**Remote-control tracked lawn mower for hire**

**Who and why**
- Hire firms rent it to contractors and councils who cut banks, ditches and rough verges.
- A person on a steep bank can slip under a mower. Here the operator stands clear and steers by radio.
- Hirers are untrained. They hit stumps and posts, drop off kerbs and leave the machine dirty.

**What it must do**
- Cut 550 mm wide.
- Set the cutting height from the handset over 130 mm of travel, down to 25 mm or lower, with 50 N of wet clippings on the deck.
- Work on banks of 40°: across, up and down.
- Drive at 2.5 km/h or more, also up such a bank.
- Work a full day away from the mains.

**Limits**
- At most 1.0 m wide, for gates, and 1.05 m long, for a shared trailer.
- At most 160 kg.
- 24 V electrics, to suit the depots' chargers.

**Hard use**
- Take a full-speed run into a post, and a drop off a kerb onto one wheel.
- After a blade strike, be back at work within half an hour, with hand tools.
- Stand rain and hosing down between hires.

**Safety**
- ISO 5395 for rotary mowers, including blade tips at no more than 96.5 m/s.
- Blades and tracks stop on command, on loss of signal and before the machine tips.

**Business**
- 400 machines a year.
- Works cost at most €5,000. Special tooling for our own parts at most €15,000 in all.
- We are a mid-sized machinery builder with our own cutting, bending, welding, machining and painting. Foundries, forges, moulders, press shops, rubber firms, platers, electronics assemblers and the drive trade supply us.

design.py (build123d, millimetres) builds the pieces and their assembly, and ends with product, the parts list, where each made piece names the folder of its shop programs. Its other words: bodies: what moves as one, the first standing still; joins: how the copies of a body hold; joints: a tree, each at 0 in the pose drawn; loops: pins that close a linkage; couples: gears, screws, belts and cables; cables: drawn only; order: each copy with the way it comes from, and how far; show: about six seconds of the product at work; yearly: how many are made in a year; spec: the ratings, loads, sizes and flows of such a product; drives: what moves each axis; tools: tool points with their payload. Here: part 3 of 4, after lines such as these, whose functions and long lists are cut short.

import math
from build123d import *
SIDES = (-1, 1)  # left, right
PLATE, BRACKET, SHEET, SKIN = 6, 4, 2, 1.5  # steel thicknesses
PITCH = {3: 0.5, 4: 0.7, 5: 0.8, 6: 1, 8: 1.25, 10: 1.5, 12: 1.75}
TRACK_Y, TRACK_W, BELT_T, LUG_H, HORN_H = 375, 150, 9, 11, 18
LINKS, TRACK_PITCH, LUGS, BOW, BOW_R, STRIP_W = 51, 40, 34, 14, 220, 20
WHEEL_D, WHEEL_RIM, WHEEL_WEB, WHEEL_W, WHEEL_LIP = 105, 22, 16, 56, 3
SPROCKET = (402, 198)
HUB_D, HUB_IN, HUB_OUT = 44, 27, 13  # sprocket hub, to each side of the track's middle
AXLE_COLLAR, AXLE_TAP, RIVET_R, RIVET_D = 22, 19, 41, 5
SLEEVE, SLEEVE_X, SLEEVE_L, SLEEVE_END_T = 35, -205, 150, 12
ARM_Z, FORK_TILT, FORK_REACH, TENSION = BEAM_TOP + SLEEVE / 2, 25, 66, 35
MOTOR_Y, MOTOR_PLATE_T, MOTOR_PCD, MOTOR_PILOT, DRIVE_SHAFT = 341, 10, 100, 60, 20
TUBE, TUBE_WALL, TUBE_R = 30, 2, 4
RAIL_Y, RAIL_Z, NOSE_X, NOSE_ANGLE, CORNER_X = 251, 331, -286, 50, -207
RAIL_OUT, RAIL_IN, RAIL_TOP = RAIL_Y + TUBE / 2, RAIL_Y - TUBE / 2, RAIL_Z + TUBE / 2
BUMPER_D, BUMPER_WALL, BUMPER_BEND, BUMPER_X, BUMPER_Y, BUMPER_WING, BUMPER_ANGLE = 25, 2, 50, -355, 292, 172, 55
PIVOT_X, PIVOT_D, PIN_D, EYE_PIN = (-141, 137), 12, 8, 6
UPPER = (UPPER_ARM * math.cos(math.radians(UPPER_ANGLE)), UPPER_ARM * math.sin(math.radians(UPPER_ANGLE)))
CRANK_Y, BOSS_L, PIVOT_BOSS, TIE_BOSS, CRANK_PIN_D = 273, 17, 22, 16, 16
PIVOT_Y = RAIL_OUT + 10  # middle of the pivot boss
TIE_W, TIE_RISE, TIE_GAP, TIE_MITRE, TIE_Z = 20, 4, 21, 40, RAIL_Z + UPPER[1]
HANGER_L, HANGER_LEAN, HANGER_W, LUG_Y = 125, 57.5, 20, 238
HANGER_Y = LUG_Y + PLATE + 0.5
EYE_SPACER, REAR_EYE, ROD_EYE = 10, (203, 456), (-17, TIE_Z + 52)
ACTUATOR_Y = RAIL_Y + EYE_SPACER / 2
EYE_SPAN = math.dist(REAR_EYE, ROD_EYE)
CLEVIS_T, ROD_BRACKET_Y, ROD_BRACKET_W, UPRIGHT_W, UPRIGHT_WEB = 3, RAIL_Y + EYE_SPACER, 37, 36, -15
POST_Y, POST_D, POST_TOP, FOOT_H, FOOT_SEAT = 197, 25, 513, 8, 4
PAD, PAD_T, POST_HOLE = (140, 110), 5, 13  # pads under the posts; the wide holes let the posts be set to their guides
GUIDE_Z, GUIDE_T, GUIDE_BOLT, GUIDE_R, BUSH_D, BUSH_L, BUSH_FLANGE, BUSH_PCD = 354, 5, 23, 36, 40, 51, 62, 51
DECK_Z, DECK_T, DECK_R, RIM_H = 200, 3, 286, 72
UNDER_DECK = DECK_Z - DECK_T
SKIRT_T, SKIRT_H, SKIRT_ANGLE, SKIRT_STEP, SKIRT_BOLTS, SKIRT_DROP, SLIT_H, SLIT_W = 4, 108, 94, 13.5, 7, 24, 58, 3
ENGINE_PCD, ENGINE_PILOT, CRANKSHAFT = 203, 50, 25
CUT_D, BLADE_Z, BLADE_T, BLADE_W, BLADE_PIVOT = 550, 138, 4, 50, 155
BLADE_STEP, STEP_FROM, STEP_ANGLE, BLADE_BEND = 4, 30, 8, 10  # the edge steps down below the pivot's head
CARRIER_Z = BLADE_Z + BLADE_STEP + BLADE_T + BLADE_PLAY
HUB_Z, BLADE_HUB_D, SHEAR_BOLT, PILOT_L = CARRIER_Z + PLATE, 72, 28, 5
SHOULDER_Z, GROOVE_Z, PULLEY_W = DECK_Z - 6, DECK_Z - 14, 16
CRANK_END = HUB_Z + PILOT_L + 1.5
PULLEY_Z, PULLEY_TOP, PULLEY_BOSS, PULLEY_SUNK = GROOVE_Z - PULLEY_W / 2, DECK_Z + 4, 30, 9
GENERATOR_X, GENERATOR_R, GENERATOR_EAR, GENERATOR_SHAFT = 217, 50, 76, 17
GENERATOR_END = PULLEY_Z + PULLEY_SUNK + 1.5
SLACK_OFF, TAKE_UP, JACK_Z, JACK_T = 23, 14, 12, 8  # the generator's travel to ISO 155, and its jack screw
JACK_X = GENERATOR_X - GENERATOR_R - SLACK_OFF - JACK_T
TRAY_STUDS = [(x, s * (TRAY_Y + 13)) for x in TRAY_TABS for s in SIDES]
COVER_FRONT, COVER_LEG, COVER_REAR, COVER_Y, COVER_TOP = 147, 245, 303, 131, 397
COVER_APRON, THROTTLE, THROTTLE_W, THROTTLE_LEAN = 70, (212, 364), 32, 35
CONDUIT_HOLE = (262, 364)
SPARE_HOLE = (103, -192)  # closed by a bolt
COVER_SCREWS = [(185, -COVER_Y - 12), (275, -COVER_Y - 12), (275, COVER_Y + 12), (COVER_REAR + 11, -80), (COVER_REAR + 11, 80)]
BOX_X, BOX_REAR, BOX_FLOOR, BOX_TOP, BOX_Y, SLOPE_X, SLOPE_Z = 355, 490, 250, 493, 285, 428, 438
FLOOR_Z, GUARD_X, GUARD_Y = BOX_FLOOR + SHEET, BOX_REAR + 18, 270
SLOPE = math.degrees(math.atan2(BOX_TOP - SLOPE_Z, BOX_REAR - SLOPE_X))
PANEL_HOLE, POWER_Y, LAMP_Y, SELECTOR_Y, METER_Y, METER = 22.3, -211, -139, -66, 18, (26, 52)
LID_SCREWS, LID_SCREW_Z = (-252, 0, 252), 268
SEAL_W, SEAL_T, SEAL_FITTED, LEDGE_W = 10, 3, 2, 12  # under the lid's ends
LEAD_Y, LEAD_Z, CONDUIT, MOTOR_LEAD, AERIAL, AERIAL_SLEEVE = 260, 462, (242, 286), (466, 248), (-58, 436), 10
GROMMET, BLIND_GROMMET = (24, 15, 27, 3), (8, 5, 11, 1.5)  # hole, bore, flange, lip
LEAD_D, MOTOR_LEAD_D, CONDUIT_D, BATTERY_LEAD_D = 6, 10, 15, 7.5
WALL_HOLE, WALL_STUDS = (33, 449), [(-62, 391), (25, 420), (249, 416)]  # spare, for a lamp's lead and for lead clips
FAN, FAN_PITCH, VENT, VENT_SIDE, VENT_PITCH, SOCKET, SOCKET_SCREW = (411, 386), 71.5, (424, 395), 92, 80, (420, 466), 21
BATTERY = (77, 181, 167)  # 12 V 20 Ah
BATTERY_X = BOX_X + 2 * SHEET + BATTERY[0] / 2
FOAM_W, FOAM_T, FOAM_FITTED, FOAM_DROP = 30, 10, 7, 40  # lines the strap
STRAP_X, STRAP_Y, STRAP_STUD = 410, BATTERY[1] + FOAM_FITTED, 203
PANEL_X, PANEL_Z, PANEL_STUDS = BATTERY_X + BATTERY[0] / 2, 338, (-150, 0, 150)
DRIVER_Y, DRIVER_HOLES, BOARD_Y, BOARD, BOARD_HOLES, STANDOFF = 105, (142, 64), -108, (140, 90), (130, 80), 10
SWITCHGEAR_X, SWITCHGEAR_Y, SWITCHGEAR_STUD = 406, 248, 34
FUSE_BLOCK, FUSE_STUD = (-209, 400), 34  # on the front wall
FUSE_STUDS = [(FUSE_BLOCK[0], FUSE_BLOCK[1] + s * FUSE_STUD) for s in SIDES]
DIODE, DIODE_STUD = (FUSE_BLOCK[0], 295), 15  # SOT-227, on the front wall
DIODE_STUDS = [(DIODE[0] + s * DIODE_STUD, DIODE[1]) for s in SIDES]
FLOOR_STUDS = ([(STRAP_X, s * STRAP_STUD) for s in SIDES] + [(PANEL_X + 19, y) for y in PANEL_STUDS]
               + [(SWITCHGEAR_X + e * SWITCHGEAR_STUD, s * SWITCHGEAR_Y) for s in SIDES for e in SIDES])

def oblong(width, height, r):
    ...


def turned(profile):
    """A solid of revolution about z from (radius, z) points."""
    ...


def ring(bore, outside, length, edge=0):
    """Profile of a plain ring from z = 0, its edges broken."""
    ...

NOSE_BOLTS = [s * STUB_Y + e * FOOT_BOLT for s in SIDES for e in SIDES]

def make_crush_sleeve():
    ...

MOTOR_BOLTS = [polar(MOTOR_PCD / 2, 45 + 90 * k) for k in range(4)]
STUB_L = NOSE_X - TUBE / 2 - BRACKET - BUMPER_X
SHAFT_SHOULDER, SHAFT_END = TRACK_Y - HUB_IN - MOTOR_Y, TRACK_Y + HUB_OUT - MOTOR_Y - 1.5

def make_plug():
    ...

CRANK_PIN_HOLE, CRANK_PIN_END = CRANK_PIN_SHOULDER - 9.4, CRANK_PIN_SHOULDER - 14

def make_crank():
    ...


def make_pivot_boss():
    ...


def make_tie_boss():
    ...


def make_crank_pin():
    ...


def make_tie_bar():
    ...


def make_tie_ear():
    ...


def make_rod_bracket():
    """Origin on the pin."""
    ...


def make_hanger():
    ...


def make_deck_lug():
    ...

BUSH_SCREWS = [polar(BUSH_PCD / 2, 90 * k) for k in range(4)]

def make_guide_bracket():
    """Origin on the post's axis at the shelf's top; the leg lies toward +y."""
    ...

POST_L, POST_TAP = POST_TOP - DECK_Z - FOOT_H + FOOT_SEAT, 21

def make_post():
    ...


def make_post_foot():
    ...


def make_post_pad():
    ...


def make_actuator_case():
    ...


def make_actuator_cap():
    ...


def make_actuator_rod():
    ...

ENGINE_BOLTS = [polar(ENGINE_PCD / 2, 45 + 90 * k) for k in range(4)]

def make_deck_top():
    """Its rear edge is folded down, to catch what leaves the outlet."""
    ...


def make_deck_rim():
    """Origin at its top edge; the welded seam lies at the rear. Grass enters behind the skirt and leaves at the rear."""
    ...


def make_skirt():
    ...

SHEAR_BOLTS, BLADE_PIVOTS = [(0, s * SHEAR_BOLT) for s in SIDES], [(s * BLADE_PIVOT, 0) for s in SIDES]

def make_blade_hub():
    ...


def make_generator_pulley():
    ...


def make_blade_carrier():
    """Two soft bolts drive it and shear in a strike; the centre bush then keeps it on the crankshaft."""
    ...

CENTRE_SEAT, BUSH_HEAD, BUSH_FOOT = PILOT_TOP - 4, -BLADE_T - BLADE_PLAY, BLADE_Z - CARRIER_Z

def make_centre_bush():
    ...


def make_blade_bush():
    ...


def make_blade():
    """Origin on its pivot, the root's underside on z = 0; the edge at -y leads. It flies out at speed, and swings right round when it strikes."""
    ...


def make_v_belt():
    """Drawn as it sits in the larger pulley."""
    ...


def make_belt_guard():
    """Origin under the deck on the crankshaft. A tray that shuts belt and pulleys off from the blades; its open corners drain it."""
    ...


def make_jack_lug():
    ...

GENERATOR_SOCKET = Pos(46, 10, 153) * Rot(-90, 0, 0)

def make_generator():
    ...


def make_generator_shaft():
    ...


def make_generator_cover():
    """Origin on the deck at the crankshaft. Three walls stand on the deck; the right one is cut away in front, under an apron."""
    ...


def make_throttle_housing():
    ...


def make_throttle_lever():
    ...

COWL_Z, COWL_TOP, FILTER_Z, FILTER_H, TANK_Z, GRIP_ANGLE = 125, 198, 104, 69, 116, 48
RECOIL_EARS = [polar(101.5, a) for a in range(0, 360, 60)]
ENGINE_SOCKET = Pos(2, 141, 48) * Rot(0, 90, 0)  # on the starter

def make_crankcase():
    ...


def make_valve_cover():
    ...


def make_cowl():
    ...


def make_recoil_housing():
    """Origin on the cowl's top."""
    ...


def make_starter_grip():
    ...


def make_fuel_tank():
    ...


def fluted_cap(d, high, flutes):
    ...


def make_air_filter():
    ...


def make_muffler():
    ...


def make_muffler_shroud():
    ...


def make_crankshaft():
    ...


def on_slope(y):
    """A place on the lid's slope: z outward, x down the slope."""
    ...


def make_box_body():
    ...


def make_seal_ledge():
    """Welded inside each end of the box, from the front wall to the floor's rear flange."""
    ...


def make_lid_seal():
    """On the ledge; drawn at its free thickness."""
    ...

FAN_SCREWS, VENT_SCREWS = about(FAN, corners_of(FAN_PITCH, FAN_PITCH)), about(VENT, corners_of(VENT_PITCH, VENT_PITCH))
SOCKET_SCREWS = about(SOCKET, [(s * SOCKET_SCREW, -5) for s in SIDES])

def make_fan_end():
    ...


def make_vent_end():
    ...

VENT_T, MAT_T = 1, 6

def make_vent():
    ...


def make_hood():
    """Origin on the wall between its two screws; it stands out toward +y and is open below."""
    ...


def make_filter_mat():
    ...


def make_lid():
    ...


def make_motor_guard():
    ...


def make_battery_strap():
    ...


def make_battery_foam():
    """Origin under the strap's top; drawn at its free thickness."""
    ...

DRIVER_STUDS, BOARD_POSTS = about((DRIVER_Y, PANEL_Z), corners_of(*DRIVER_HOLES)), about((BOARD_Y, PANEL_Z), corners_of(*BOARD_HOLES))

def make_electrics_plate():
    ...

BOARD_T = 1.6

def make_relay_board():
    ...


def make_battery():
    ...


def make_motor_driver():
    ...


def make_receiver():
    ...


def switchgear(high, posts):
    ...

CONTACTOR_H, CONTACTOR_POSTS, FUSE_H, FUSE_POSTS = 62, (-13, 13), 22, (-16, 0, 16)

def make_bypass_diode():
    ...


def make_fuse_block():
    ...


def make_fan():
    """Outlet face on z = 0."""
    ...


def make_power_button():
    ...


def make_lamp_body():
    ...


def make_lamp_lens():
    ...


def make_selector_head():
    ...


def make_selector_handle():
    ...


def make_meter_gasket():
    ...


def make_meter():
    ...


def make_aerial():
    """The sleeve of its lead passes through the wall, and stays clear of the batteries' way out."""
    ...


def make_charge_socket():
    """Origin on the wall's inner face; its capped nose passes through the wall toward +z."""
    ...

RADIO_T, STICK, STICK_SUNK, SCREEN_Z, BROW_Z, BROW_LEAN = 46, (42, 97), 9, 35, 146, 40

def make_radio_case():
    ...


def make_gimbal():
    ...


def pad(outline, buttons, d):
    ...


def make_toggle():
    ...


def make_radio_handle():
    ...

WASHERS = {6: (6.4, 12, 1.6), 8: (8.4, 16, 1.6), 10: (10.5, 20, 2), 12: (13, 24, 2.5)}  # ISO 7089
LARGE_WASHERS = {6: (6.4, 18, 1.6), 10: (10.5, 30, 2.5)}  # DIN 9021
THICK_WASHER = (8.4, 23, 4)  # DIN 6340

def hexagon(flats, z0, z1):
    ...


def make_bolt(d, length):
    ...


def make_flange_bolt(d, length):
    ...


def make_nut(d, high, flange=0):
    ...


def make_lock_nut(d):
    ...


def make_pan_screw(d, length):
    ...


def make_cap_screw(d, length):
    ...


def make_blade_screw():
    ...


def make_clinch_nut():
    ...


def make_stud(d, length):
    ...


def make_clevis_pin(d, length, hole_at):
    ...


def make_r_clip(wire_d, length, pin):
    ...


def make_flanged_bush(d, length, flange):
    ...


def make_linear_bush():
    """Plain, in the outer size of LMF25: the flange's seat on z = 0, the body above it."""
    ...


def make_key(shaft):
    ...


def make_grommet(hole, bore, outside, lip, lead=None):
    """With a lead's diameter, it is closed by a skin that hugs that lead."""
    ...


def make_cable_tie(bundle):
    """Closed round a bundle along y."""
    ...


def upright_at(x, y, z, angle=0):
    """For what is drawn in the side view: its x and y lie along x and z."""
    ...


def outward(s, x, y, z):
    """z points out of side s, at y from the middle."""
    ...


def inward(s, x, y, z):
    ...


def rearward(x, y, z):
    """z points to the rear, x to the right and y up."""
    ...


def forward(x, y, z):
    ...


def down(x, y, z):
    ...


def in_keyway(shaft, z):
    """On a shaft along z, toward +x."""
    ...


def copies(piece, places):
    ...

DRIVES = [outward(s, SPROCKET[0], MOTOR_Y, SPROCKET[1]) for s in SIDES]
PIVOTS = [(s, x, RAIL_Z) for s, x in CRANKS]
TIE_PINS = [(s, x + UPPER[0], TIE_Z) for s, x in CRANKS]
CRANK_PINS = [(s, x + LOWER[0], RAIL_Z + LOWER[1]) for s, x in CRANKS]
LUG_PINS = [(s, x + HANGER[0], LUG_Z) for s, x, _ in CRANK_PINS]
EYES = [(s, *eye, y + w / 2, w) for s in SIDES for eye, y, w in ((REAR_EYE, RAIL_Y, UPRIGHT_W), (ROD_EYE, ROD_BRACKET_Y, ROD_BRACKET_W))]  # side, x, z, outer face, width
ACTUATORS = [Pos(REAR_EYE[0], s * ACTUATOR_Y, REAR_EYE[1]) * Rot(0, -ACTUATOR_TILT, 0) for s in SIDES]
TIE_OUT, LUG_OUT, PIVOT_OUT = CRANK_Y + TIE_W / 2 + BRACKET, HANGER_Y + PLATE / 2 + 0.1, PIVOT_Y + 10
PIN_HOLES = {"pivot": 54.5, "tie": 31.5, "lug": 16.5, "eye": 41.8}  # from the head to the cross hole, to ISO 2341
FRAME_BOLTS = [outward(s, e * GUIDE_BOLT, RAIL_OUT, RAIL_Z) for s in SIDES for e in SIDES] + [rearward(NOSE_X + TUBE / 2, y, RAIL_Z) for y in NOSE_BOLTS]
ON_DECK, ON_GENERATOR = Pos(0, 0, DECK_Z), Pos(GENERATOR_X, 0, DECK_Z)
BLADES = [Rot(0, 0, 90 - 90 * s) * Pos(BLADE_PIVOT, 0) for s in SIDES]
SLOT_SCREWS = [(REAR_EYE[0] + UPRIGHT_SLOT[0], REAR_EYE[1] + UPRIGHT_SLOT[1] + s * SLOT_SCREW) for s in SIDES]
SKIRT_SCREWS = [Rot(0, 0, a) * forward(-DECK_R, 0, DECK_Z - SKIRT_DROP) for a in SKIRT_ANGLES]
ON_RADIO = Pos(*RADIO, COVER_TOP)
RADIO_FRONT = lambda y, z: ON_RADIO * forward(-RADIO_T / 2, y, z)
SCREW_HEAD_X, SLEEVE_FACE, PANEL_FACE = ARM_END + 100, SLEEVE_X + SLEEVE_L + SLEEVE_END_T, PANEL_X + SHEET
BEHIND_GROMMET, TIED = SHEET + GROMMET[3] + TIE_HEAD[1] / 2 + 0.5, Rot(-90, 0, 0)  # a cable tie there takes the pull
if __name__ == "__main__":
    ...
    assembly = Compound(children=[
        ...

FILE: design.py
        *copies(turned(ring(*LARGE_WASHERS[10])), [outward(s, SPROCKET[0], TRACK_Y + HUB_OUT, SPROCKET[1]) for s in SIDES]),  # Sprocket washer
        *copies(make_flange_bolt(10, 20), [outward(s, SPROCKET[0], TRACK_Y + HUB_OUT + LARGE_WASHERS[10][2], SPROCKET[1]) for s in SIDES]),  # Sprocket bolt
        *copies(make_flange_bolt(8, 25), [d * Pos(*p, MOTOR_PLATE_T) for d in DRIVES for p in MOTOR_BOLTS]),  # Motor bolt

        *copies(make_crank(), [upright_at(x, s * CRANK_Y, z) for s, x, z in PIVOTS]),  # Crank
        *copies(make_pivot_boss(), [outward(s, x, PIVOT_Y - BOSS_L / 2, z) for s, x, z in PIVOTS]),  # Pivot boss
        *copies(make_tie_boss(), [outward(s, x, CRANK_Y - BOSS_L / 2, z) for s, x, z in TIE_PINS]),  # Tie boss
        *copies(make_crank_pin(), [outward(s, x, CRANK_Y + PLATE / 2, z) for s, x, z in CRANK_PINS]),  # Crank pin
        *copies(make_flanged_bush(PIVOT_D, 9, 20), [way(s, x, PIVOT_Y + e * BOSS_L / 2, z) for s, x, z in PIVOTS for e, way in ((-1, inward), (1, outward))]),  # Pivot bush
        *copies(make_flanged_bush(PIN_D, 7.5, 15), [way(s, x, CRANK_Y + e * BOSS_L / 2, z) for s, x, z in TIE_PINS for e, way in ((-1, inward), (1, outward))]),  # Tie bush
        *copies(make_clevis_pin(PIVOT_D, 60, PIN_HOLES["pivot"]), [outward(s, x, PIVOT_OUT, z) for s, x, z in PIVOTS]),  # Pivot pin
        *copies(turned(ring(*WASHERS[12])), [inward(s, x, RAIL_IN, z) for s, x, z in PIVOTS]),  # Pivot washer
        *copies(make_r_clip(2.5, 45, PIVOT_D), [outward(1, x, s * (PIVOT_OUT - PIN_HOLES["pivot"]), z) for s, x, z in PIVOTS]),  # Pivot clip
        *copies(make_tie_bar(), [upright_at(sum(PIVOT_X) / 2 + UPPER[0], s * CRANK_Y, TIE_Z + TIE_RISE) for s in SIDES]),  # Tie bar
        *copies(make_tie_ear(), [upright_at(x, s * (CRANK_Y + e * (TIE_W + BRACKET) / 2), z) * Rot(0, 180 * (k % 2), 0) for k, (s, x, z) in enumerate(TIE_PINS) for e in SIDES]),  # Tie ear
        *copies(make_rod_bracket(), [Pos(ROD_EYE[0], s * ROD_BRACKET_Y, ROD_EYE[1]) for s in SIDES]),  # Rod bracket
        *copies(make_hanger(), [upright_at(x, s * HANGER_Y, z, 90 - HANGER_LEAN) for s, x, z in LUG_PINS]),  # Hanger
        *copies(make_clevis_pin(PIN_D, 35, PIN_HOLES["tie"]), [outward(s, x, TIE_OUT, z) for s, x, z in TIE_PINS]),  # Tie pin
        *copies(make_clevis_pin(PIN_D, 20, PIN_HOLES["lug"]), [outward(s, x, LUG_OUT, z) for s, x, z in LUG_PINS]),  # Lug pin
        *copies(turned(ring(*WASHERS[8])), [inward(s, x, y, z) for pins, y in ((TIE_PINS, 2 * CRANK_Y - TIE_OUT), (CRANK_PINS, HANGER_Y - PLATE / 2 - 0.1), (LUG_PINS, LUG_Y - PLATE / 2)) for s, x, z in pins]),  # Link washer
        *copies(make_r_clip(1.6, 36, PIN_D), [outward(1, x, s * y, z) for pins, y in ((TIE_PINS, TIE_OUT - PIN_HOLES["tie"]), (CRANK_PINS, CRANK_Y + PLATE / 2 + CRANK_PIN_HOLE), (LUG_PINS, LUG_OUT - PIN_HOLES["lug"])) for s, x, z in pins]),  # Link clip
        *copies(make_actuator_case(), ACTUATORS),  # Actuator case
        *copies(make_actuator_cap(), ACTUATORS),  # Actuator cap
        *copies(make_actuator_rod(), [place * Pos(-EYE_SPAN, 0, 0) for place in ACTUATORS]),  # Actuator rod
        *copies(turned(ring(6.4, 12, EYE_SPACER)), [outward(s, x, y, z) for s in SIDES for (x, z), y in ((REAR_EYE, RAIL_IN + 0.5), (ROD_EYE, ACTUATOR_Y + 10.3))]),  # Eye spacer
        *copies(make_clevis_pin(EYE_PIN, 45, PIN_HOLES["eye"]), [outward(s, x, y + WASHERS[6][2], z) * Rot(0, 0, 90) for s, x, z, y, w in EYES]),  # Eye pin
        *copies(turned(ring(*LARGE_WASHERS[6])), [place for s, x, z, y, w in EYES for place in (outward(s, x, y, z), inward(s, x, y - w, z))]),  # Eye washer
        *copies(make_r_clip(1.5, 36, EYE_PIN), [outward(1, x, s * (y + WASHERS[6][2] - PIN_HOLES["eye"]), z) * Rot(0, 0, 90) for s, x, z, y, w in EYES]),  # Eye clip
        *copies(make_guide_bracket(), [Pos(0, s * POST_Y, GUIDE_Z) * Rot(0, 0, 90 - 90 * s) for s in SIDES]),  # Guide bracket
        *copies(make_linear_bush(), [down(0, s * POST_Y, GUIDE_Z) * Rot(0, 0, 45) for s in SIDES]),  # Linear bush
        *copies(make_cap_screw(5, 8), [Pos(x, y + s * POST_Y, GUIDE_Z + 2.9) for s in SIDES for x, y in BUSH_SCREWS]),  # Bush screw
        *copies(make_crush_sleeve(), [place * Pos(0, 0, -TUBE) for place in FRAME_BOLTS]),  # Crush sleeve
        *copies(make_flange_bolt(8, 45), FRAME_BOLTS),  # Frame bolt
        *copies(make_nut(8, 8, 17.9), [inward(s, e * GUIDE_BOLT, RAIL_IN - GUIDE_T, RAIL_Z) for s in SIDES for e in SIDES] + [forward(BUMPER_X + STUB_L, y, RAIL_Z) for y in NOSE_BOLTS]),  # Frame nut

        Pos(0, 0, DECK_Z - DECK_T / 2) * make_deck_top(),  # Deck top-1
        Pos(0, 0, UNDER_DECK) * make_deck_rim(),  # Deck rim-1
        *copies(make_deck_lug(), [upright_at(x, s * LUG_Y, z) for s, x, z in LUG_PINS]),  # Deck lug
        *copies(make_post_pad(), [Pos(0, s * POST_Y, UNDER_DECK - PAD_T / 2) for s in SIDES]),  # Post pad
        rearward(JACK_X + JACK_T / 2, 0, DECK_Z + JACK_Z) * make_jack_lug(),  # Jack lug-1
        forward(GENERATOR_X - GENERATOR_R - 50, 0, DECK_Z + JACK_Z) * make_bolt(8, 50),  # Jack screw-1
        forward(JACK_X, 0, DECK_Z + JACK_Z) * make_nut(8, 4),  # Jack nut-1
        ON_DECK * make_skirt(),  # Skirt-1
        *copies(turned(ring(*LARGE_WASHERS[6])), [place * Pos(0, 0, SKIRT_T) for place in SKIRT_SCREWS]),  # Skirt washer
        *copies(make_bolt(6, 20), [place * Pos(0, 0, SKIRT_T + LARGE_WASHERS[6][2]) for place in SKIRT_SCREWS]),  # Skirt bolt
        *copies(make_lock_nut(6), [place * down(0, 0, -DECK_T - 0.06) for place in SKIRT_SCREWS]),  # Skirt nut

        *copies(make_post_foot(), [Pos(0, s * POST_Y, DECK_Z) for s in SIDES]),  # Post foot
        *copies(make_post(), [Pos(0, s * POST_Y, POST_TOP - POST_L) for s in SIDES]),  # Post
        *copies(make_flange_bolt(10, 25), [down(0, s * POST_Y, UNDER_DECK - PAD_T) for s in SIDES]),  # Bolt M10
        *copies(make_flange_bolt(8, 16), [down(*p, UNDER_DECK) for p in ENGINE_BOLTS + [(GENERATOR_X, s * GENERATOR_EAR) for s in SIDES]]),  # Bolt M8
        ON_DECK * make_crankcase(),  # Crankcase-1
        ON_DECK * make_crankshaft(),  # Crankshaft-1
        ON_DECK * make_valve_cover(),  # Valve cover-1
        ON_DECK * make_cowl(),  # Cowl-1
        ON_DECK * Pos(0, 0, COWL_TOP) * make_recoil_housing(),  # Recoil housing-1
        *copies(hexagon(10, 0, 6), [ON_DECK * Pos(*p, COWL_TOP + 4) for p in RECOIL_EARS[1::2]]),  # Recoil nut
        ON_DECK * Rot(0, 0, GRIP_ANGLE) * Pos(102, 0, COWL_TOP + 22) * make_starter_grip(),  # Starter grip-1
        ON_DECK * make_fuel_tank(),  # Fuel tank-1
        ON_DECK * Pos(103, -97, TANK_Z + 76) * fluted_cap(54, 21, 8),  # Fuel cap-1
        ON_DECK * Pos(50, 132, 162) * fluted_cap(30, 20, 6),  # Oil cap-1
        ON_DECK * make_air_filter(),  # Air filter-1
        ON_DECK * Pos(-146, -136, FILTER_Z + FILTER_H) * fluted_cap(32, 16, 12),  # Filter knob-1
        ON_DECK * make_muffler(),  # Muffler-1
        ON_DECK * make_muffler_shroud(),  # Muffler shroud-1
        ON_DECK * ENGINE_SOCKET * make_plug(),  # Engine plug-1
        in_keyway(CRANKSHAFT, (SHOULDER_Z + CRANK_END) / 2) * make_key(CRANKSHAFT),  # Hub key-1
        Pos(0, 0, HUB_Z) * make_blade_hub(),  # Blade hub-1
        Pos(0, 0, HUB_Z - PLATE / 2) * make_blade_carrier(),  # Blade carrier-1
        Pos(0, 0, CARRIER_Z) * make_centre_bush(),  # Centre bush-1
        down(0, 0, CARRIER_Z + CENTRE_SEAT) * make_cap_screw(10, 30),  # Centre screw-1
        *copies(make_flange_bolt(6, 16), [down(*p, CARRIER_Z) for p in SHEAR_BOLTS]),  # Shear bolt
        *copies(make_blade(), [place * Pos(0, 0, BLADE_Z + BLADE_STEP) for place in BLADES]),  # Blade
        *copies(make_blade_bush(), [Pos(*p, CARRIER_Z) for p in BLADE_PIVOTS]),  # Blade bush
        *copies(make_blade_screw(), [down(*p, BLADE_Z + 0.1) for p in BLADE_PIVOTS]),  # Blade screw
        *copies(make_nut(10, 11.4, 21.8), [Pos(*p, HUB_Z) for p in BLADE_PIVOTS]),  # Blade nut
        ON_GENERATOR * make_generator(),  # Generator-1
        ON_GENERATOR * make_generator_shaft(),  # Generator shaft-1
        ON_GENERATOR * GENERATOR_SOCKET * make_plug(),  # Generator plug-1
        Pos(GENERATOR_X, 0) * in_keyway(GENERATOR_SHAFT, (PULLEY_TOP + GENERATOR_END) / 2) * make_key(GENERATOR_SHAFT),  # Pulley key-1
        Pos(GENERATOR_X, 0, PULLEY_Z) * make_generator_pulley(),  # Generator pulley-1
        down(GENERATOR_X, 0, PULLEY_Z + PULLEY_SUNK) * turned(ring(*THICK_WASHER)),  # Pulley washer-1
        down(GENERATOR_X, 0, PULLEY_Z + PULLEY_SUNK - THICK_WASHER[2]) * make_bolt(8, 16),  # Pulley bolt-1
        Pos(0, 0, GROOVE_Z) * make_v_belt(),  # V-belt-1
        Pos(0, 0, UNDER_DECK) * make_belt_guard(),  # Belt guard-1
        *copies(make_stud(6, 16), [down(*p, DECK_Z) for p in TRAY_STUDS]),  # Guard stud
        *copies(make_lock_nut(6), [down(*p, UNDER_DECK - SHEET) for p in TRAY_STUDS]),  # Guard nut
        ON_DECK * make_generator_cover(),  # Generator cover-1
        upright_at(THROTTLE[0], COVER_Y, THROTTLE[1]) * make_throttle_housing(),  # Throttle housing-1
        upright_at(THROTTLE[0], COVER_Y + THROTTLE_W / 2, THROTTLE[1], THROTTLE_LEAN) * make_throttle_lever(),  # Throttle lever-1
        outward(1, THROTTLE[0], COVER_Y + THROTTLE_W, THROTTLE[1]) * make_flange_bolt(6, 45),  # Throttle bolt-1
        inward(1, THROTTLE[0], COVER_Y - SHEET, THROTTLE[1]) * make_lock_nut(6),  # Throttle nut-1
        Pos(*SPARE_HOLE, DECK_Z) * make_flange_bolt(8, 16),  # Blanking bolt-1
        down(*SPARE_HOLE, UNDER_DECK) * make_nut(8, 8, 17.9),  # Blanking nut-1
        *copies(make_flange_bolt(6, 12), [Pos(*p, DECK_Z + SHEET) for p in COVER_SCREWS] + [rearward(BOX_REAR + SKIN, y, LID_SCREW_Z) for y in LID_SCREWS]),  # Bolt M6
        *copies(make_nut(6, 6, 14.2), [Pos(*p, FLOOR_Z + (SHEET if k < 5 else 3)) for k, p in enumerate(FLOOR_STUDS)] + [inward(-1, x, RAIL_OUT, z) for x, z in SLOT_SCREWS]),  # Nut M6

        Pos() * make_box_body(),  # Box body-1
        upright_at(0, SHEET / 2 - BOX_Y, 0) * make_vent_end(),  # Vent end-1
        upright_at(0, BOX_Y - SHEET / 2, 0) * make_fan_end(),  # Fan end-1
        *copies(make_seal_ledge(), [Pos(0, s * (BOX_Y - SHEET - LEDGE_W / 2)) for s in SIDES]),  # Seal ledge
        *copies(make_lid_seal(), [Pos(0, s * (BOX_Y - SHEET - SEAL_W / 2)) for s in SIDES]),  # Lid seal
        Pos() * make_lid(),  # Lid-1
        Pos() * make_motor_guard(),  # Motor guard-1
        upright_at(VENT[0], -BOX_Y - VENT_T / 2, VENT[1]) * make_vent(),  # Vent-1
        *copies(make_hood(), [Pos(VENT[0], -BOX_Y - VENT_T, VENT[1] + VENT_PITCH / 2) * Rot(0, 0, 180), Pos(FAN[0], BOX_Y, FAN[1] + FAN_PITCH / 2) * Rot(0, 0, 0)]),  # Hood
        upright_at(VENT[0], SHEET + MAT_T / 2 - BOX_Y, VENT[1]) * make_filter_mat(),  # Filter mat-1
        inward(1, FAN[0], BOX_Y - SHEET, FAN[1]) * make_fan(),  # Fan-1
        outward(-1, SOCKET[0], BOX_Y - SHEET, SOCKET[1]) * make_charge_socket(),  # Charge socket-1
        *copies(make_pan_screw(4, 35), [outward(1, x, BOX_Y + SKIN * (z > FAN[1]), z) for x, z in FAN_SCREWS]),  # Fan screw
        *copies(make_pan_screw(4, 12), [outward(-1, x, BOX_Y + VENT_T + SKIN * (z > VENT[1]), z) for x, z in VENT_SCREWS] + [outward(-1, x, BOX_Y, z) for x, z in SOCKET_SCREWS]),  # Vent screw
        *copies(make_lock_nut(4), [inward(s, x, BOX_Y - SHEET - t, z) for s, t, holes in ((1, 25, FAN_SCREWS), (-1, 0, VENT_SCREWS), (-1, 3, SOCKET_SCREWS)) for x, z in holes] + [rearward(PANEL_FACE + 3, *p) for p in DRIVER_STUDS] + [rearward(BOX_X + SHEET + 3, *p) for p in FUSE_STUDS + DIODE_STUDS] + [forward(BOX_X, *p) for p in WALL_STUDS]),  # Nut M4
        *copies(make_clinch_nut(), [forward(BOX_REAR - SKIN - SHEET, y, LID_SCREW_Z) for y in LID_SCREWS] + [down(*p, UNDER_DECK) for p in COVER_SCREWS]),  # Clinch nut
        *copies(make_stud(6, 16), [Pos(*p, BOX_FLOOR) for p in FLOOR_STUDS]),  # Floor stud
        *copies(make_grommet(*GROMMET, LEAD_D), [forward(BOX_X, s * LEAD_Y, LEAD_Z) for s in SIDES]),  # Grommet
        *copies(make_grommet(*GROMMET, MOTOR_LEAD_D), [down(MOTOR_LEAD[0], s * MOTOR_LEAD[1], BOX_FLOOR) for s in SIDES]),  # Floor grommet
        forward(BOX_X, *WALL_HOLE) * make_grommet(*BLIND_GROMMET, 0),  # Blind grommet-1
        forward(BOX_X, *CONDUIT) * make_grommet(*GROMMET),  # Conduit grommet-1
        outward(1, CONDUIT_HOLE[0], COVER_Y, CONDUIT_HOLE[1]) * make_grommet(*GROMMET),  # Cover grommet-1
        *copies(make_cable_tie(LEAD_D), [rearward(BOX_X + BEHIND_GROMMET, s * LEAD_Y, LEAD_Z) * TIED for s in SIDES]),  # Actuator lead tie
        *copies(make_cable_tie(MOTOR_LEAD_D), [Pos(MOTOR_LEAD[0], s * MOTOR_LEAD[1], BOX_FLOOR + BEHIND_GROMMET) * Rot(0, 0, 45 * s - 45) * TIED for s in SIDES]),  # Motor lead tie
        rearward(BOX_X + BEHIND_GROMMET, *CONDUIT) * Rot(0, 0, 180) * TIED * make_cable_tie(CONDUIT_D),  # Harness tie-1
        inward(1, CONDUIT_HOLE[0], COVER_Y - BEHIND_GROMMET, CONDUIT_HOLE[1]) * TIED * make_cable_tie(CONDUIT_D),  # Conduit tie-1
        *copies(make_battery(), [Pos(BATTERY_X, s * BATTERY[1] / 2, FLOOR_Z) for s in SIDES]),  # Battery
        Pos(STRAP_X, 0, FLOOR_Z) * make_battery_strap(),  # Battery strap-1
        Pos(STRAP_X, 0, FLOOR_Z + BATTERY[2] + FOAM_FITTED) * make_battery_foam(),  # Battery foam-1
        Pos() * make_electrics_plate(),  # Electrics plate-1
        *copies(make_stud(4, 12), [rearward(PANEL_X, *p) for p in DRIVER_STUDS] + [rearward(BOX_X, *p) for p in FUSE_STUDS + DIODE_STUDS] + [forward(BOX_X + SHEET, *p) for p in WALL_STUDS]),  # Wall stud
        *copies(turned(ring(3, 4.2, STANDOFF)), [rearward(PANEL_X, *p) for p in BOARD_POSTS]),  # Standoff
        rearward(PANEL_FACE, DRIVER_Y, PANEL_Z) * make_motor_driver(),  # Motor driver-1
        rearward(PANEL_X + STANDOFF, BOARD_Y, PANEL_Z) * make_relay_board(),  # Relay board-1
        *copies(make_pan_screw(3, 6), [rearward(PANEL_X + STANDOFF + BOARD_T, *p) for p in BOARD_POSTS]),  # Board screw
        rearward(PANEL_FACE, -5, PANEL_Z) * make_receiver(),  # Receiver-1
        Pos(SWITCHGEAR_X, -SWITCHGEAR_Y, FLOOR_Z) * switchgear(CONTACTOR_H, CONTACTOR_POSTS),  # Contactor-1
        Pos(SWITCHGEAR_X, SWITCHGEAR_Y, FLOOR_Z) * switchgear(FUSE_H, FUSE_POSTS),  # Main fuse-1
        rearward(BOX_X + SHEET, *FUSE_BLOCK) * make_fuse_block(),  # Fuse block-1
        rearward(BOX_X + SHEET, *DIODE) * make_bypass_diode(),  # Bypass diode-1
        on_slope(POWER_Y) * make_power_button(),  # Power button-1
        on_slope(LAMP_Y) * make_lamp_body(),  # Lamp body-1
        on_slope(LAMP_Y) * make_lamp_lens(),  # Lamp lens-1
        on_slope(SELECTOR_Y) * make_selector_head(),  # Selector head-1
        on_slope(SELECTOR_Y) * make_selector_handle(),  # Selector handle-1
        on_slope(METER_Y) * make_meter(),  # Meter-1
        on_slope(METER_Y) * make_meter_gasket(),  # Meter gasket-1
        forward(BOX_X, *AERIAL) * make_aerial(),  # Aerial-1
        *copies(hexagon(25, 0, 4) - Solid.make_cylinder(11, 4), [on_slope(y) * down(0, 0, -SKIN) for y in (POWER_Y, LAMP_Y, SELECTOR_Y)]),  # Panel nut

        ON_RADIO * make_radio_case(),  # Radio case-1
        *copies(make_gimbal(), [RADIO_FRONT(s * STICK[0], STICK[1]) * Pos(0, 0, -STICK_SUNK) for s in SIDES]),  # Gimbal
        RADIO_FRONT(0, SCREEN_Z) * pad(oblong(54, 32, 2), [], 0),  # Radio screen-1
        *copies(pad(oblong(14, 36, 3), [(0, k * 11) for k in (-1, 0, 1)], 8), [RADIO_FRONT(s * 35, SCREEN_Z) for s in SIDES]),  # Radio keys
        *copies(pad(oblong(24, 8, 3), [(s * 7, 0) for s in SIDES], 6), [RADIO_FRONT(0, z) for z in (96, 123, 135)]),  # Radio trim
        RADIO_FRONT(0, BROW_Z) * Rot(-BROW_LEAN, 0, 0) * Pos(0, 15) * pad(oblong(22, 9, 4), [], 0),  # Radio light-1
        *copies(pad(oblong(26, 16, 5), [], 0), [RADIO_FRONT(s * 40, 134) for s in SIDES]),  # Radio plate
        *copies(make_toggle(), [RADIO_FRONT(s * 44, 134) * Pos(0, 0, 1.2) for s in SIDES] + [ON_RADIO * Pos(10, s * 63, 146) * Rot(-s * math.degrees(math.atan2(2, 3)), 0, 0) for s in SIDES]),  # Radio toggle
        ON_RADIO * Pos(RADIO_T / 2, 0, 128) * make_radio_handle(),  # Radio handle-1
    ])


# ---------------------------------------------------------------- product

STEEL, BLACK, ZINC = "mild steel S235", "#1d1d1f paint", "zinc steel"
NAMES = {-1: "left", 1: "right"}
ENDS = ("front", "rear")
X, Y, Z = [1, 0, 0], [0, 1, 0], [0, 0, 1]
FRONT, LEFT, BELOW = [-1, 0, 0], [0, -1, 0], [0, 0, -1]
SLOPE_OUT = [math.sin(math.radians(SLOPE)), 0, math.cos(math.radians(SLOPE))]


def made(finish, material, *names):
    return {name: {"folder": name.lower().replace(" ", "_"), "material": material, "finish": finish} for name in names}


def bought(name, material, finish, grams, **more):
    return {"bought": name, "material": material, "finish": finish, "grams": grams, **more}


def thread(male, d, start, end, pitch=None):
    return {"male": male, "d": d, "pitch": pitch or PITCH[d], "from": list(start), "to": list(end)}


def flange_bolt(d, length, grams, finish=ZINC):
    return bought(f"hex flange bolt M{d} x {length}, class 8.8, zinc plated, DIN 6921", "steel, class 8.8", finish, grams, threads=[thread(True, d, (0, 0, -2 * PITCH[d]), (0, 0, -length))])


def flange_nut(d, grams):
    return bought(f"serrated flange nut M{d}, class 8, zinc plated, DIN 6923", "steel, class 8", ZINC, grams, threads=[thread(False, d, (0, 0, 0), (0, 0, d))])


def clevis_pin(d, length, grams):
    return bought(f"clevis pin ISO2341 B {d} x {length}, zinc-plated", "free-cutting steel", ZINC, grams)


def r_clip(wire, pins, grams):
    return bought(f"R-clip {wire} mm, for {pins} mm pin, DIN11024, zinc-plated", "spring steel", ZINC, grams, flexible=True)


def large_washer(d, grams):
    return bought(f"large washer DIN9021 M{d}, zinc-plated", "steel", ZINC, grams)


def n(name, *numbers):
    return [f"{name}-{k}" for k in numbers]


def run(name, first, last):
    return n(name, *range(first, last + 1))


def nth(name, k, each):
    """The copies that belong to the k-th unit (from 1), which has so many each."""
    return run(name, each * (k - 1) + 1, each * k)


def put(names, way, travel=60):
    return {"put": [names] if isinstance(names, str) else names, "from": list(way), "travel": travel}


def group(name, *steps):
    return {"group": name, "steps": [{"put": [steps[0]] if isinstance(steps[0], str) else steps[0]}, *steps[1:]]}


ENGINE = "vertical-shaft petrol engine 224 cc, 4.5 kW, governor sealed at 3000 rpm, shaft 25 mm, 1.5 l tank, recoil and 24 V electric starter, spring-applied flywheel brake held off by a 24 V magnet, with a keyed 5-pole plug"
GEAR_MOTOR = "planetary gear motor 24 V 500 W, 3000 rpm, 35:1, 50 N m, with a spring-applied brake of 4 N m, shaft 20 mm, with a keyed 4-pole plug"
ACTUATOR = "electric linear actuator 24 V, 1200 N, 5 mm/s, stroke 65, self-locking to 2000 N, with end switches, IP65"
GENERATOR = "generator 28 V 25 A with built-in rectifier and regulator, shaft 17 mm, with a keyed 2-pole plug"
BEARING = "BEARING 6203-2RS"
THROTTLE_CONTROL = "friction throttle lever for a Bowden cable, T-handle"
TRANSMITTER = "radio transmitter 2.4 GHz, 8 channels"
BATTERY_METER = "snap-in battery meter and fault display 24 V, front IP65, with gasket"
LAMP, SELECTOR = "signal lamp 22 mm, LED, 24 V, green", "panel selector switch 22 mm, 3 positions, spring return, 1 NO 1 NC, IP65"
PANEL_THREAD = [thread(True, 22, (0, 0, 0), (0, 0, -14), 1.5)]
ENGINE_PLASTIC = "#2a2b2d plastic"

pieces = {
    **made(BLACK, STEEL, "Rail", "Nose corner", "Nose bar", "Cross tube", "Leg", "Leg gusset", "Track beam", "Motor plate", "Tension sleeve", "Sleeve end", "Upright",
           "Bumper", "Hoop", "Hoop plate", "Bumper stub", "Bumper foot", "Idler arm", "Arm plug", "Idler fork", "Crank", "Pivot boss", "Tie boss", "Crank pin",
           "Tie bar", "Tie ear", "Hanger", "Guide bracket", "Deck top", "Deck rim", "Deck lug", "Post pad", "Jack lug", "Belt guard", "Generator cover",
           "Box body", "Vent end", "Fan end", "Seal ledge", "Lid", "Motor guard", "Hood", "Battery strap"),
    **made(ZINC, "galvanised steel DX51D", "Electrics plate"),
    **made(ZINC, STEEL, "Sprocket disc", "Sprocket cheek", "Crush sleeve"),
    **made(ZINC, "structural steel S355", "Sprocket hub", "Blade carrier"),
    **made(ZINC, "steel C45", "Wheel half", "Axle", "Blade hub", "Centre bush", "Generator pulley"),
    **made(ZINC, "free-cutting steel 11SMnPb30", "Axle spacer", "Post foot"),
    **made("chrome", "hardened shaft steel", "Post"),
    **made(BLACK, "structural steel S355", "Rod bracket"),
    **made(BLACK, "alloy steel 42CrMo4", "Blade"),
    **made("blackened steel", "alloy steel 42CrMo4", "Blade bush"),
    **made("black rubber", "rubber NR", "Skirt"),
    **made("stainless steel", "stainless steel 304", "Vent"),
    **made("green", "FR4", "Relay board"),
    "Track": bought(f"rubber track {TRACK_W} x {TRACK_PITCH} x {LINKS}, endless, with steel cords and cores", "rubber", "#2c2c2e rubber", 9000, flexible=True),
    "Bearing inner ring": bought(BEARING, "bearing steel", "ground steel", 22),
    "Bearing outer ring": bought(BEARING, "bearing steel", "ground steel", 43),
    "Wheel rivet": {"bought": f"RIVET {RIVET_D}x{WHEEL_WEB}", "finish": ZINC},
    "Axle washer": {"bought": "ISO7089 M10"},
    "Axle bolt": {"bought": "ISO4017 M10x20", "finish": "blackened steel"},
    "Tension screw": {"bought": "ISO4017 M12x100", "finish": "blackened steel"},
    "Tension washer": {"bought": "ISO7089 M12"},
    "Tension nut": {"bought": "ISO4032 M12", "finish": "blackened steel"},
    "Gearhead": bought(GEAR_MOTOR, "aluminium", "dark grey paint", 2200, threads=[thread(False, 8, (*p, 0), (*p, -16)) for p in MOTOR_BOLTS]),
    "Drive motor": bought(GEAR_MOTOR, "steel", "black paint", 3400),
    "Motor brake": bought(GEAR_MOTOR, "steel", "black paint", 650),
    "Motor plug": bought(GEAR_MOTOR, "pa66", "black plastic", 20),
    "Drive shaft": bought(GEAR_MOTOR, "steel", "bright steel", 250, threads=[thread(False, 10, (0, 0, SHAFT_END), (0, 0, SHAFT_END - 24))]),
    "Sprocket key": bought("parallel key DIN6885 A 6 x 6 x 32, steel C45", "steel C45", "bright steel", 8.7),
    "Sprocket washer": large_washer(10, 12),
    "Sprocket bolt": flange_bolt(10, 20, 28),
    "Motor bolt": flange_bolt(8, 25, 19),
    "Pivot bush": bought("flanged plain bush 12 x 14 x 9, flange 20, plastic", "filled pa6 with solid lubricant", "dark grey plastic", 0.8),
    "Tie bush": bought("flanged plain bush 8 x 10 x 7.5, flange 15, plastic", "filled pa6 with solid lubricant", "dark grey plastic", 0.5),
    "Pivot pin": clevis_pin(12, 60, 62),
    "Tie pin": clevis_pin(8, 35, 17),
    "Lug pin": clevis_pin(8, 20, 11),
    "Eye pin": bought("clevis pin ISO2341 B 6 x 45, hardened, zinc-plated", "steel C45", ZINC, 11),
    "Pivot washer": {"bought": "ISO7089 M12"},
    "Link washer": {"bought": "ISO7089 M8"},
    "Eye washer": large_washer(6, 2.8),
    "Pivot clip": r_clip(2.5, "9 to 13", 4.1),
    "Link clip": r_clip(1.6, "6 to 8", 1.3),
    "Eye clip": r_clip(1.5, "6 to 8", 1.1),
    "Eye spacer": bought("nylon spacer sleeve 6.4 x 12 x 10", "pa6", "black plastic", 1),
    "Slot screw": {"bought": "ISO7045 M6x12", "finish": "blackened steel"},
    "Actuator case": bought(ACTUATOR, "aluminium", "aluminium", 720),
    "Actuator cap": bought(ACTUATOR, "pa6", "dark grey plastic", 10),
    "Actuator rod": bought(ACTUATOR, "aluminium", "chrome", 130),
    "Linear bush": bought("plain linear bush 25 x 40 x 59, flanged, bronze", "copper-tin bronze", "#b08d57 paint", 505),
    "Bush screw": {"bought": "ISO4762 M5x8", "finish": "blackened steel"},
    "Frame bolt": flange_bolt(8, 45, 27, "blackened steel"),
    "Frame nut": flange_nut(8, 8),
    "Skirt washer": large_washer(6, 2.8),
    "Skirt bolt": {"bought": "ISO4017 M6x20"},
    "Skirt nut": {"bought": "ISO7040 M6"},
    "Bolt M10": flange_bolt(10, 25, 31),
    "Bolt M8": flange_bolt(8, 16, 15),
    "Bolt M6": flange_bolt(6, 12, 6.6),
    "Nut M6": flange_nut(6, 3.6),
    "Centre screw": {"bought": "ISO4762 M10x30"},
    "Shear bolt": bought("hex flange bolt M6 x 16, class 4.8, zinc plated, DIN 6921", "steel, class 4.8", ZINC, 7, threads=[thread(True, 6, (0, 0, -2), (0, 0, -16))]),
    "Blade screw": {"bought": "ISO10642 M10x30"},
    "Blade nut": bought("all-metal prevailing-torque flange nut M10, class 10, zinc plated, ISO 7044", "steel, class 10", ZINC, 13, threads=[thread(False, 10, (0, 0, 0), (0, 0, 11.4))]),
    "Crankcase": bought(ENGINE, "aluminium", "#4f5154 paint", 12180, threads=[thread(False, 8, (*p, 0), (*p, 20)) for p in ENGINE_BOLTS]),
    "Crankshaft": bought(ENGINE, "steel", "bright steel", 450, threads=[thread(False, 10, (0, 0, CRANK_END - DECK_Z), (0, 0, CRANK_END + 28 - DECK_Z))]),
    "Valve cover": bought(ENGINE, "steel", ZINC, 150),
    "Cowl": bought(ENGINE, "pp", ENGINE_PLASTIC, 600),
    "Recoil housing": bought(ENGINE, "steel", BLACK, 600),
    "Recoil nut": bought(ENGINE, "steel", ZINC, 3),
    "Starter grip": bought(ENGINE, "pp", "black plastic", 30),
    "Fuel tank": bought(ENGINE, "hdpe", "black plastic", 450),
    "Fuel cap": bought(ENGINE, "pa6", "black plastic", 40),
    "Oil cap": bought(ENGINE, "pa6", "black plastic", 25),
    "Air filter": bought(ENGINE, "pp", ENGINE_PLASTIC, 350),
    "Filter knob": bought(ENGINE, "pp", "black plastic", 15),
    "Muffler": bought(ENGINE, "steel", "#85878a paint", 900),
    "Muffler shroud": bought(ENGINE, "steel", BLACK, 150),
    "Engine plug": bought(ENGINE, "pa66", "black plastic", 20),
    "Hub key": bought("parallel key DIN6885 A 8 x 7 x 28, steel C45", "steel C45", "bright steel", 11.5),
    "Generator": bought(GENERATOR, "aluminium", "black paint", 4050, threads=[thread(False, 8, (0, s * GENERATOR_EAR, 0), (0, s * GENERATOR_EAR, 16)) for s in SIDES]),
    "Generator shaft": bought(GENERATOR, "steel", "bright steel", 140, threads=[thread(False, 8, (0, 0, GENERATOR_END - DECK_Z), (0, 0, GENERATOR_END + 18 - DECK_Z))]),
    "Generator plug": bought(GENERATOR, "pa66", "black plastic", 20),
    "Jack screw": {"bought": "ISO4017 M8x50"},
    "Jack nut": {"bought": "ISO4035 M8"},
    "Throttle housing": bought(THROTTLE_CONTROL, "pa6", "black plastic", 70),
    "Throttle lever": bought(THROTTLE_CONTROL, "pa6", "black plastic", 14),
    "Throttle bolt": flange_bolt(6, 45, 13, "blackened steel"),
    "Throttle nut": {"bought": "ISO7040 M6"},
    "Blanking bolt": flange_bolt(8, 16, 15, "blackened steel"),
    "Blanking nut": flange_nut(8, 8),
    "Pulley key": bought("parallel key DIN6885 A 5 x 5 x 14, steel C45", "steel C45", "bright steel", 2.5),
    "Pulley washer": bought("thick washer DIN6340 M8, 8.4 x 23 x 4, hardened", "steel C45", "blackened steel", 11),
    "Pulley bolt": {"bought": "ISO4017 M8x16"},
    "Guard stud": {"bought": "STUD M6x16"},
    "Guard nut": {"bought": "ISO7040 M6"},
    "V-belt": bought("V-belt ZX, raw-edge cogged, 10 x 6, inside length 660", "rubber", "black rubber", 41, flexible=True),
    "Fan": bought("axial fan 80 x 80 x 25, 24 V 2.4 W, 64 m3/h", "pbt, glass-filled", "black plastic", 74),
    "Charge socket": bought("flanged charging socket 24 V 10 A with cap", "pa6", "black plastic", 25),
    "Fan screw": {"bought": "ISO7045 M4x35"},
    "Vent screw": {"bought": "ISO7045 M4x12"},
    "Nut M4": {"bought": "ISO10511 M4"},
    "Clinch nut": {"bought": "CLINCH M6"},
    "Floor stud": {"bought": "STUD M6x16"},
    "Wall stud": {"bought": "STUD M4x12"},
    "Standoff": {"bought": "STANDOFF M3x10"},
    "Board screw": {"bought": "ISO7045 M3x6"},
    **{name: bought(f"rubber membrane grommet, hole 24, panel 2, pierced for a {d} mm lead", "rubber", "black rubber", 4, flexible=True) for name, d in (("Grommet", LEAD_D), ("Floor grommet", MOTOR_LEAD_D))},
    **{name: bought("thick-walled rubber grommet, hole 24, bore 15, panel 2", "rubber", "black rubber", 4, flexible=True) for name in ("Cover grommet", "Conduit grommet")},
    "Blind grommet": bought("rubber grommet, blind, for an 8 mm hole, 8 x 5, 2 mm panel", "rubber", "black rubber", 0.4, flexible=True),
    "Lid seal": bought("self-adhesive closed-cell EPDM foam strip 10 x 3, 310 long", "foam", "black rubber", 1.5),
    "Filter mat": bought("open-cell fan filter mat 84 x 84 x 6, with an adhesive border", "foam", "black rubber", 1.5),
    **{name: bought("black UV-stabilised cable tie, 7.6 wide, 540 N", "pa66", "black plastic", 3) for name in ("Actuator lead tie", "Motor lead tie", "Harness tie", "Conduit tie")},
    "Battery foam": bought("self-adhesive EPDM foam strip 30 x 10, 450 long", "foam", "black rubber", 18),
    "Battery": bought("sealed lead-acid battery 12 V 20 Ah", "abs", "dark grey plastic", 6000),
    "Motor driver": bought("dual brushed motor driver 24 V, 2 x 60 A, regenerative, potted, with radio-control inputs", "aluminium", "aluminium", 450),
    "Receiver": bought("radio receiver 2.4 GHz, 8 channels on one PPM lead, 5 V, splash-proof, with fail-safe", "abs", "black plastic", 12),
    "Contactor": bought("DC contactor 24 V coil, 200 A, with coil suppressor", "pa6", "black plastic", 380),
    "Bypass diode": bought("Schottky diode module SOT-227, 100 V 120 A, insulated base", "pbt, glass-filled", "black plastic", 30),
    "Main fuse": bought("two-way bolt-down fuse holder, common feed, 32 V, with fuses of 125 A and 50 A", "pa6", "#b3261e plastic", 110),
    "Fuse block": bought("blade fuse block, 3 ways, common feed, 32 V, with fuses of 5 A, 10 A and 15 A", "pa6", "black plastic", 70),
    "Power button": bought("panel push button 22 mm, latching, stainless, 24 V 5 A, IP65", "stainless steel", "stainless steel", 30, threads=PANEL_THREAD),
    "Lamp body": bought(LAMP, "stainless steel", "chrome", 18, threads=PANEL_THREAD),
    "Lamp lens": bought(LAMP, "pc", "#19b45a plastic", 2),
    "Selector head": bought(SELECTOR, "zinc", "chrome", 45, threads=PANEL_THREAD),
    "Selector handle": bought(SELECTOR, "pa6", "black plastic", 7),
    "Meter": bought(BATTERY_METER, "abs", "black plastic", 25),
    "Meter gasket": bought(BATTERY_METER, "rubber", "black rubber", 1),
    "Aerial": bought("self-adhesive puck aerial 2.4 GHz, lead from the back", "abs", "black plastic", 20),
    "Panel nut": bought("panel nut M22 x 1.5", "brass", "nickel", 5, threads=[thread(False, 22, (0, 0, 0), (0, 0, 4), 1.5)]),
    "Radio case": bought(TRANSMITTER, "abs", "white plastic", 480),
    "Gimbal": bought(TRANSMITTER, "abs", "black plastic", 30),
    "Radio screen": bought(TRANSMITTER, "glass", "#4d554f plastic", 10),
    "Radio keys": bought(TRANSMITTER, "abs", "#27324d plastic", 2),
    "Radio trim": bought(TRANSMITTER, "abs", "black plastic", 0.5),
    "Radio plate": bought(TRANSMITTER, "abs", "#4a5160 plastic", 0.5),
    "Radio light": bought(TRANSMITTER, "pc", "dark grey plastic", 1),
    "Radio toggle": bought(TRANSMITTER, "steel", "chrome", 4),
    "Radio handle": bought(TRANSMITTER, "steel", "chrome", 18),
}
pieces["Sleeve end"]["threads"] = [thread(False, 12, (0, 0, -SLEEVE_END_T / 2), (0, 0, SLEEVE_END_T / 2))]
pieces["Jack lug"]["threads"] = [thread(False, 8, (0, 0, -JACK_T / 2), (0, 0, JACK_T / 2))]

ENGINE_PARTS = [f"{name}-1" for name in ("Crankcase", "Valve cover", "Cowl", "Recoil housing", "Starter grip", "Fuel tank", "Fuel cap", "Oil cap", "Air filter", "Filter knob", "Muffler", "Muffler shroud", "Engine plug")] + run("Recoil nut", 1, 3)
RADIO_PARTS = ["Radio case-1", "Radio screen-1", "Radio light-1", "Radio handle-1"] + run("Gimbal", 1, 2) + run("Radio keys", 1, 2) + run("Radio toggle", 1, 4) + run("Radio trim", 1, 3) + run("Radio plate", 1, 2)

bodies = {
    "chassis": ["Rail-1"],
    "deck": (["Deck top-1", "Deck rim-1", "Skirt-1", "Generator-1", "Generator cover-1", "V-belt-1", "Throttle housing-1", "Throttle bolt-1", "Throttle nut-1", "Blanking bolt-1", "Blanking nut-1"]
             + RADIO_PARTS  # it stands loose on the cover when parked, and is in the operator's hands at work
             + ENGINE_PARTS + ["Cover grommet-1", "Conduit tie-1"] + run("Deck lug", 1, 4) + run("Skirt washer", 1, 7) + run("Skirt bolt", 1, 7) + run("Skirt nut", 1, 7)
             + run("Post", 1, 2) + run("Post foot", 1, 2) + run("Post pad", 1, 2) + run("Bolt M10", 1, 2) + run("Bolt M8", 1, 6) + run("Bolt M6", 1, 5) + run("Clinch nut", 4, 8)
             + ["Generator plug-1", "Jack lug-1", "Jack screw-1", "Jack nut-1", "Belt guard-1"] + run("Guard stud", 1, 4) + run("Guard nut", 1, 4)
             + run("Lug pin", 1, 4) + run("Link washer", 9, 12) + run("Link clip", 9, 12)),
    "blade": (["Crankshaft-1", "Hub key-1", "Blade hub-1", "Blade carrier-1", "Centre bush-1", "Centre screw-1"]
              + [copy for name in ("Shear bolt", "Blade bush", "Blade screw", "Blade nut") for copy in run(name, 1, 2)]),
    **{f"swinging blade {k}": [f"Blade-{k}"] for k in (1, 2)},
    "generator rotor": ["Generator shaft-1", "Pulley key-1", "Generator pulley-1", "Pulley washer-1", "Pulley bolt-1"],
    "selector handle": ["Selector handle-1"],
    "throttle lever": ["Throttle lever-1"],
}

joints = [
    # The actuators' end switches end the lift. Below a cut of 46 mm the slit skirt trails on the ground; it is drawn stiff
    {"name": "deck lift", "type": "slide", "on": "chassis", "moves": "deck", "at": [0, POST_Y, GUIDE_Z], "axis": Z, "range": [20 - BLADE_Z, 150 - BLADE_Z]},
    {"name": "blade", "type": "hinge", "on": "deck", "moves": "blade", "at": [0, 0, DECK_Z], "axis": BELOW},
    *[{"name": f"blade swing {k}", "type": "hinge", "on": "blade", "moves": f"swinging blade {k}", "at": [*p, BLADE_Z + BLADE_STEP], "axis": Z, "holds_by": "load"}
      for k, p in enumerate(BLADE_PIVOTS, 1)],  # their speed holds them out
    {"name": "generator", "type": "hinge", "on": "deck", "moves": "generator rotor", "at": [GENERATOR_X, 0, DECK_Z], "axis": BELOW},
    {"name": "selector", "type": "hinge", "on": "chassis", "moves": "selector handle", "at": list(on_slope(SELECTOR_Y).position), "axis": SLOPE_OUT, "range": [-45, 45],
     "holds_by": "hand"},  # it springs back to the middle
    {"name": "throttle", "type": "hinge", "on": "deck", "moves": "throttle lever", "at": [THROTTLE[0], COVER_Y + THROTTLE_W / 2, THROTTLE[1]], "axis": Y, "range": [0, 2 * THROTTLE_LEAN],
     "holds_by": ["Throttle housing-1", "Throttle lever-1"]},
]
couples = [{"follows": "generator", "drive": "blade", "between": ["Generator pulley-1", "Blade hub-1"], "belt": "V-belt-1"}]
drives = [{"joint": "blade", "by": ["Crankcase-1", "Crankshaft-1"], "rated": 13, "peak": 14, "speed": 18000}]
loops = []
SCREWED_OUT = round((TENSION + SLEEVE_END_T) / PITCH[12] + 1) * 360
# All welds are MIG fillets, made before coating; long seams on sheet are stitched. Screws in tapped holes are set with thread locker.
joins = [[a, b, "weld"] for a, b in [("Hoop-1", "Bumper-1"), ("Hoop plate-1", "Hoop-1"), ("Hoop plate-1", "Bumper-1"), ("Deck rim-1", "Deck top-1"), ("Vent end-1", "Box body-1"), ("Fan end-1", "Box body-1"), ("Cross tube-1", "Box body-1")]]
joins += [[copy, "Deck top-1", "weld"] for copy in run("Deck lug", 1, 4) + run("Post pad", 1, 2) + ["Jack lug-1"]]
joins += [["Seal ledge-1", "Vent end-1", "weld"], ["Seal ledge-2", "Fan end-1", "weld"]]
joins += [[copy, "Deck top-1", "press"] for copy in run("Clinch nut", 4, 8) + run("Guard stud", 1, 4)]  # clinched
joins += [[copy, "Box body-1", "press"] for copy in run("Clinch nut", 1, 3) + run("Floor stud", 1, 9) + run("Wall stud", 5, 11)]  # clinched
joins += [[copy, "Electrics plate-1", "press"] for copy in run("Wall stud", 1, 4) + run("Standoff", 1, 4)]  # clinched
joins += [[copy, "Box body-1", "snap"] for copy in run("Grommet", 1, 2) + run("Floor grommet", 1, 2) + ["Conduit grommet-1", "Blind grommet-1"]] + [["Cover grommet-1", "Generator cover-1", "snap"]]
joins += [["Receiver-1", "Electrics plate-1", "glue"], ["Aerial-1", "Box body-1", "glue"], ["Battery foam-1", "Battery strap-1", "glue"]]  # adhesive tape
joins += [["Filter mat-1", "Vent end-1", "glue"], ["Lid seal-1", "Seal ledge-1", "glue"], ["Lid seal-2", "Seal ledge-2", "glue"]]  # adhesive tape
joins += [["Meter-1", "Lid-1", "snap"], ["Radio case-1", "Generator cover-1", "rests"]]


def hinge(name, on, moves, x, y, z):
    joints.append({"name": name, "type": "hinge", "on": on, "moves": moves, "at": [x, y, z], "axis": LEFT})
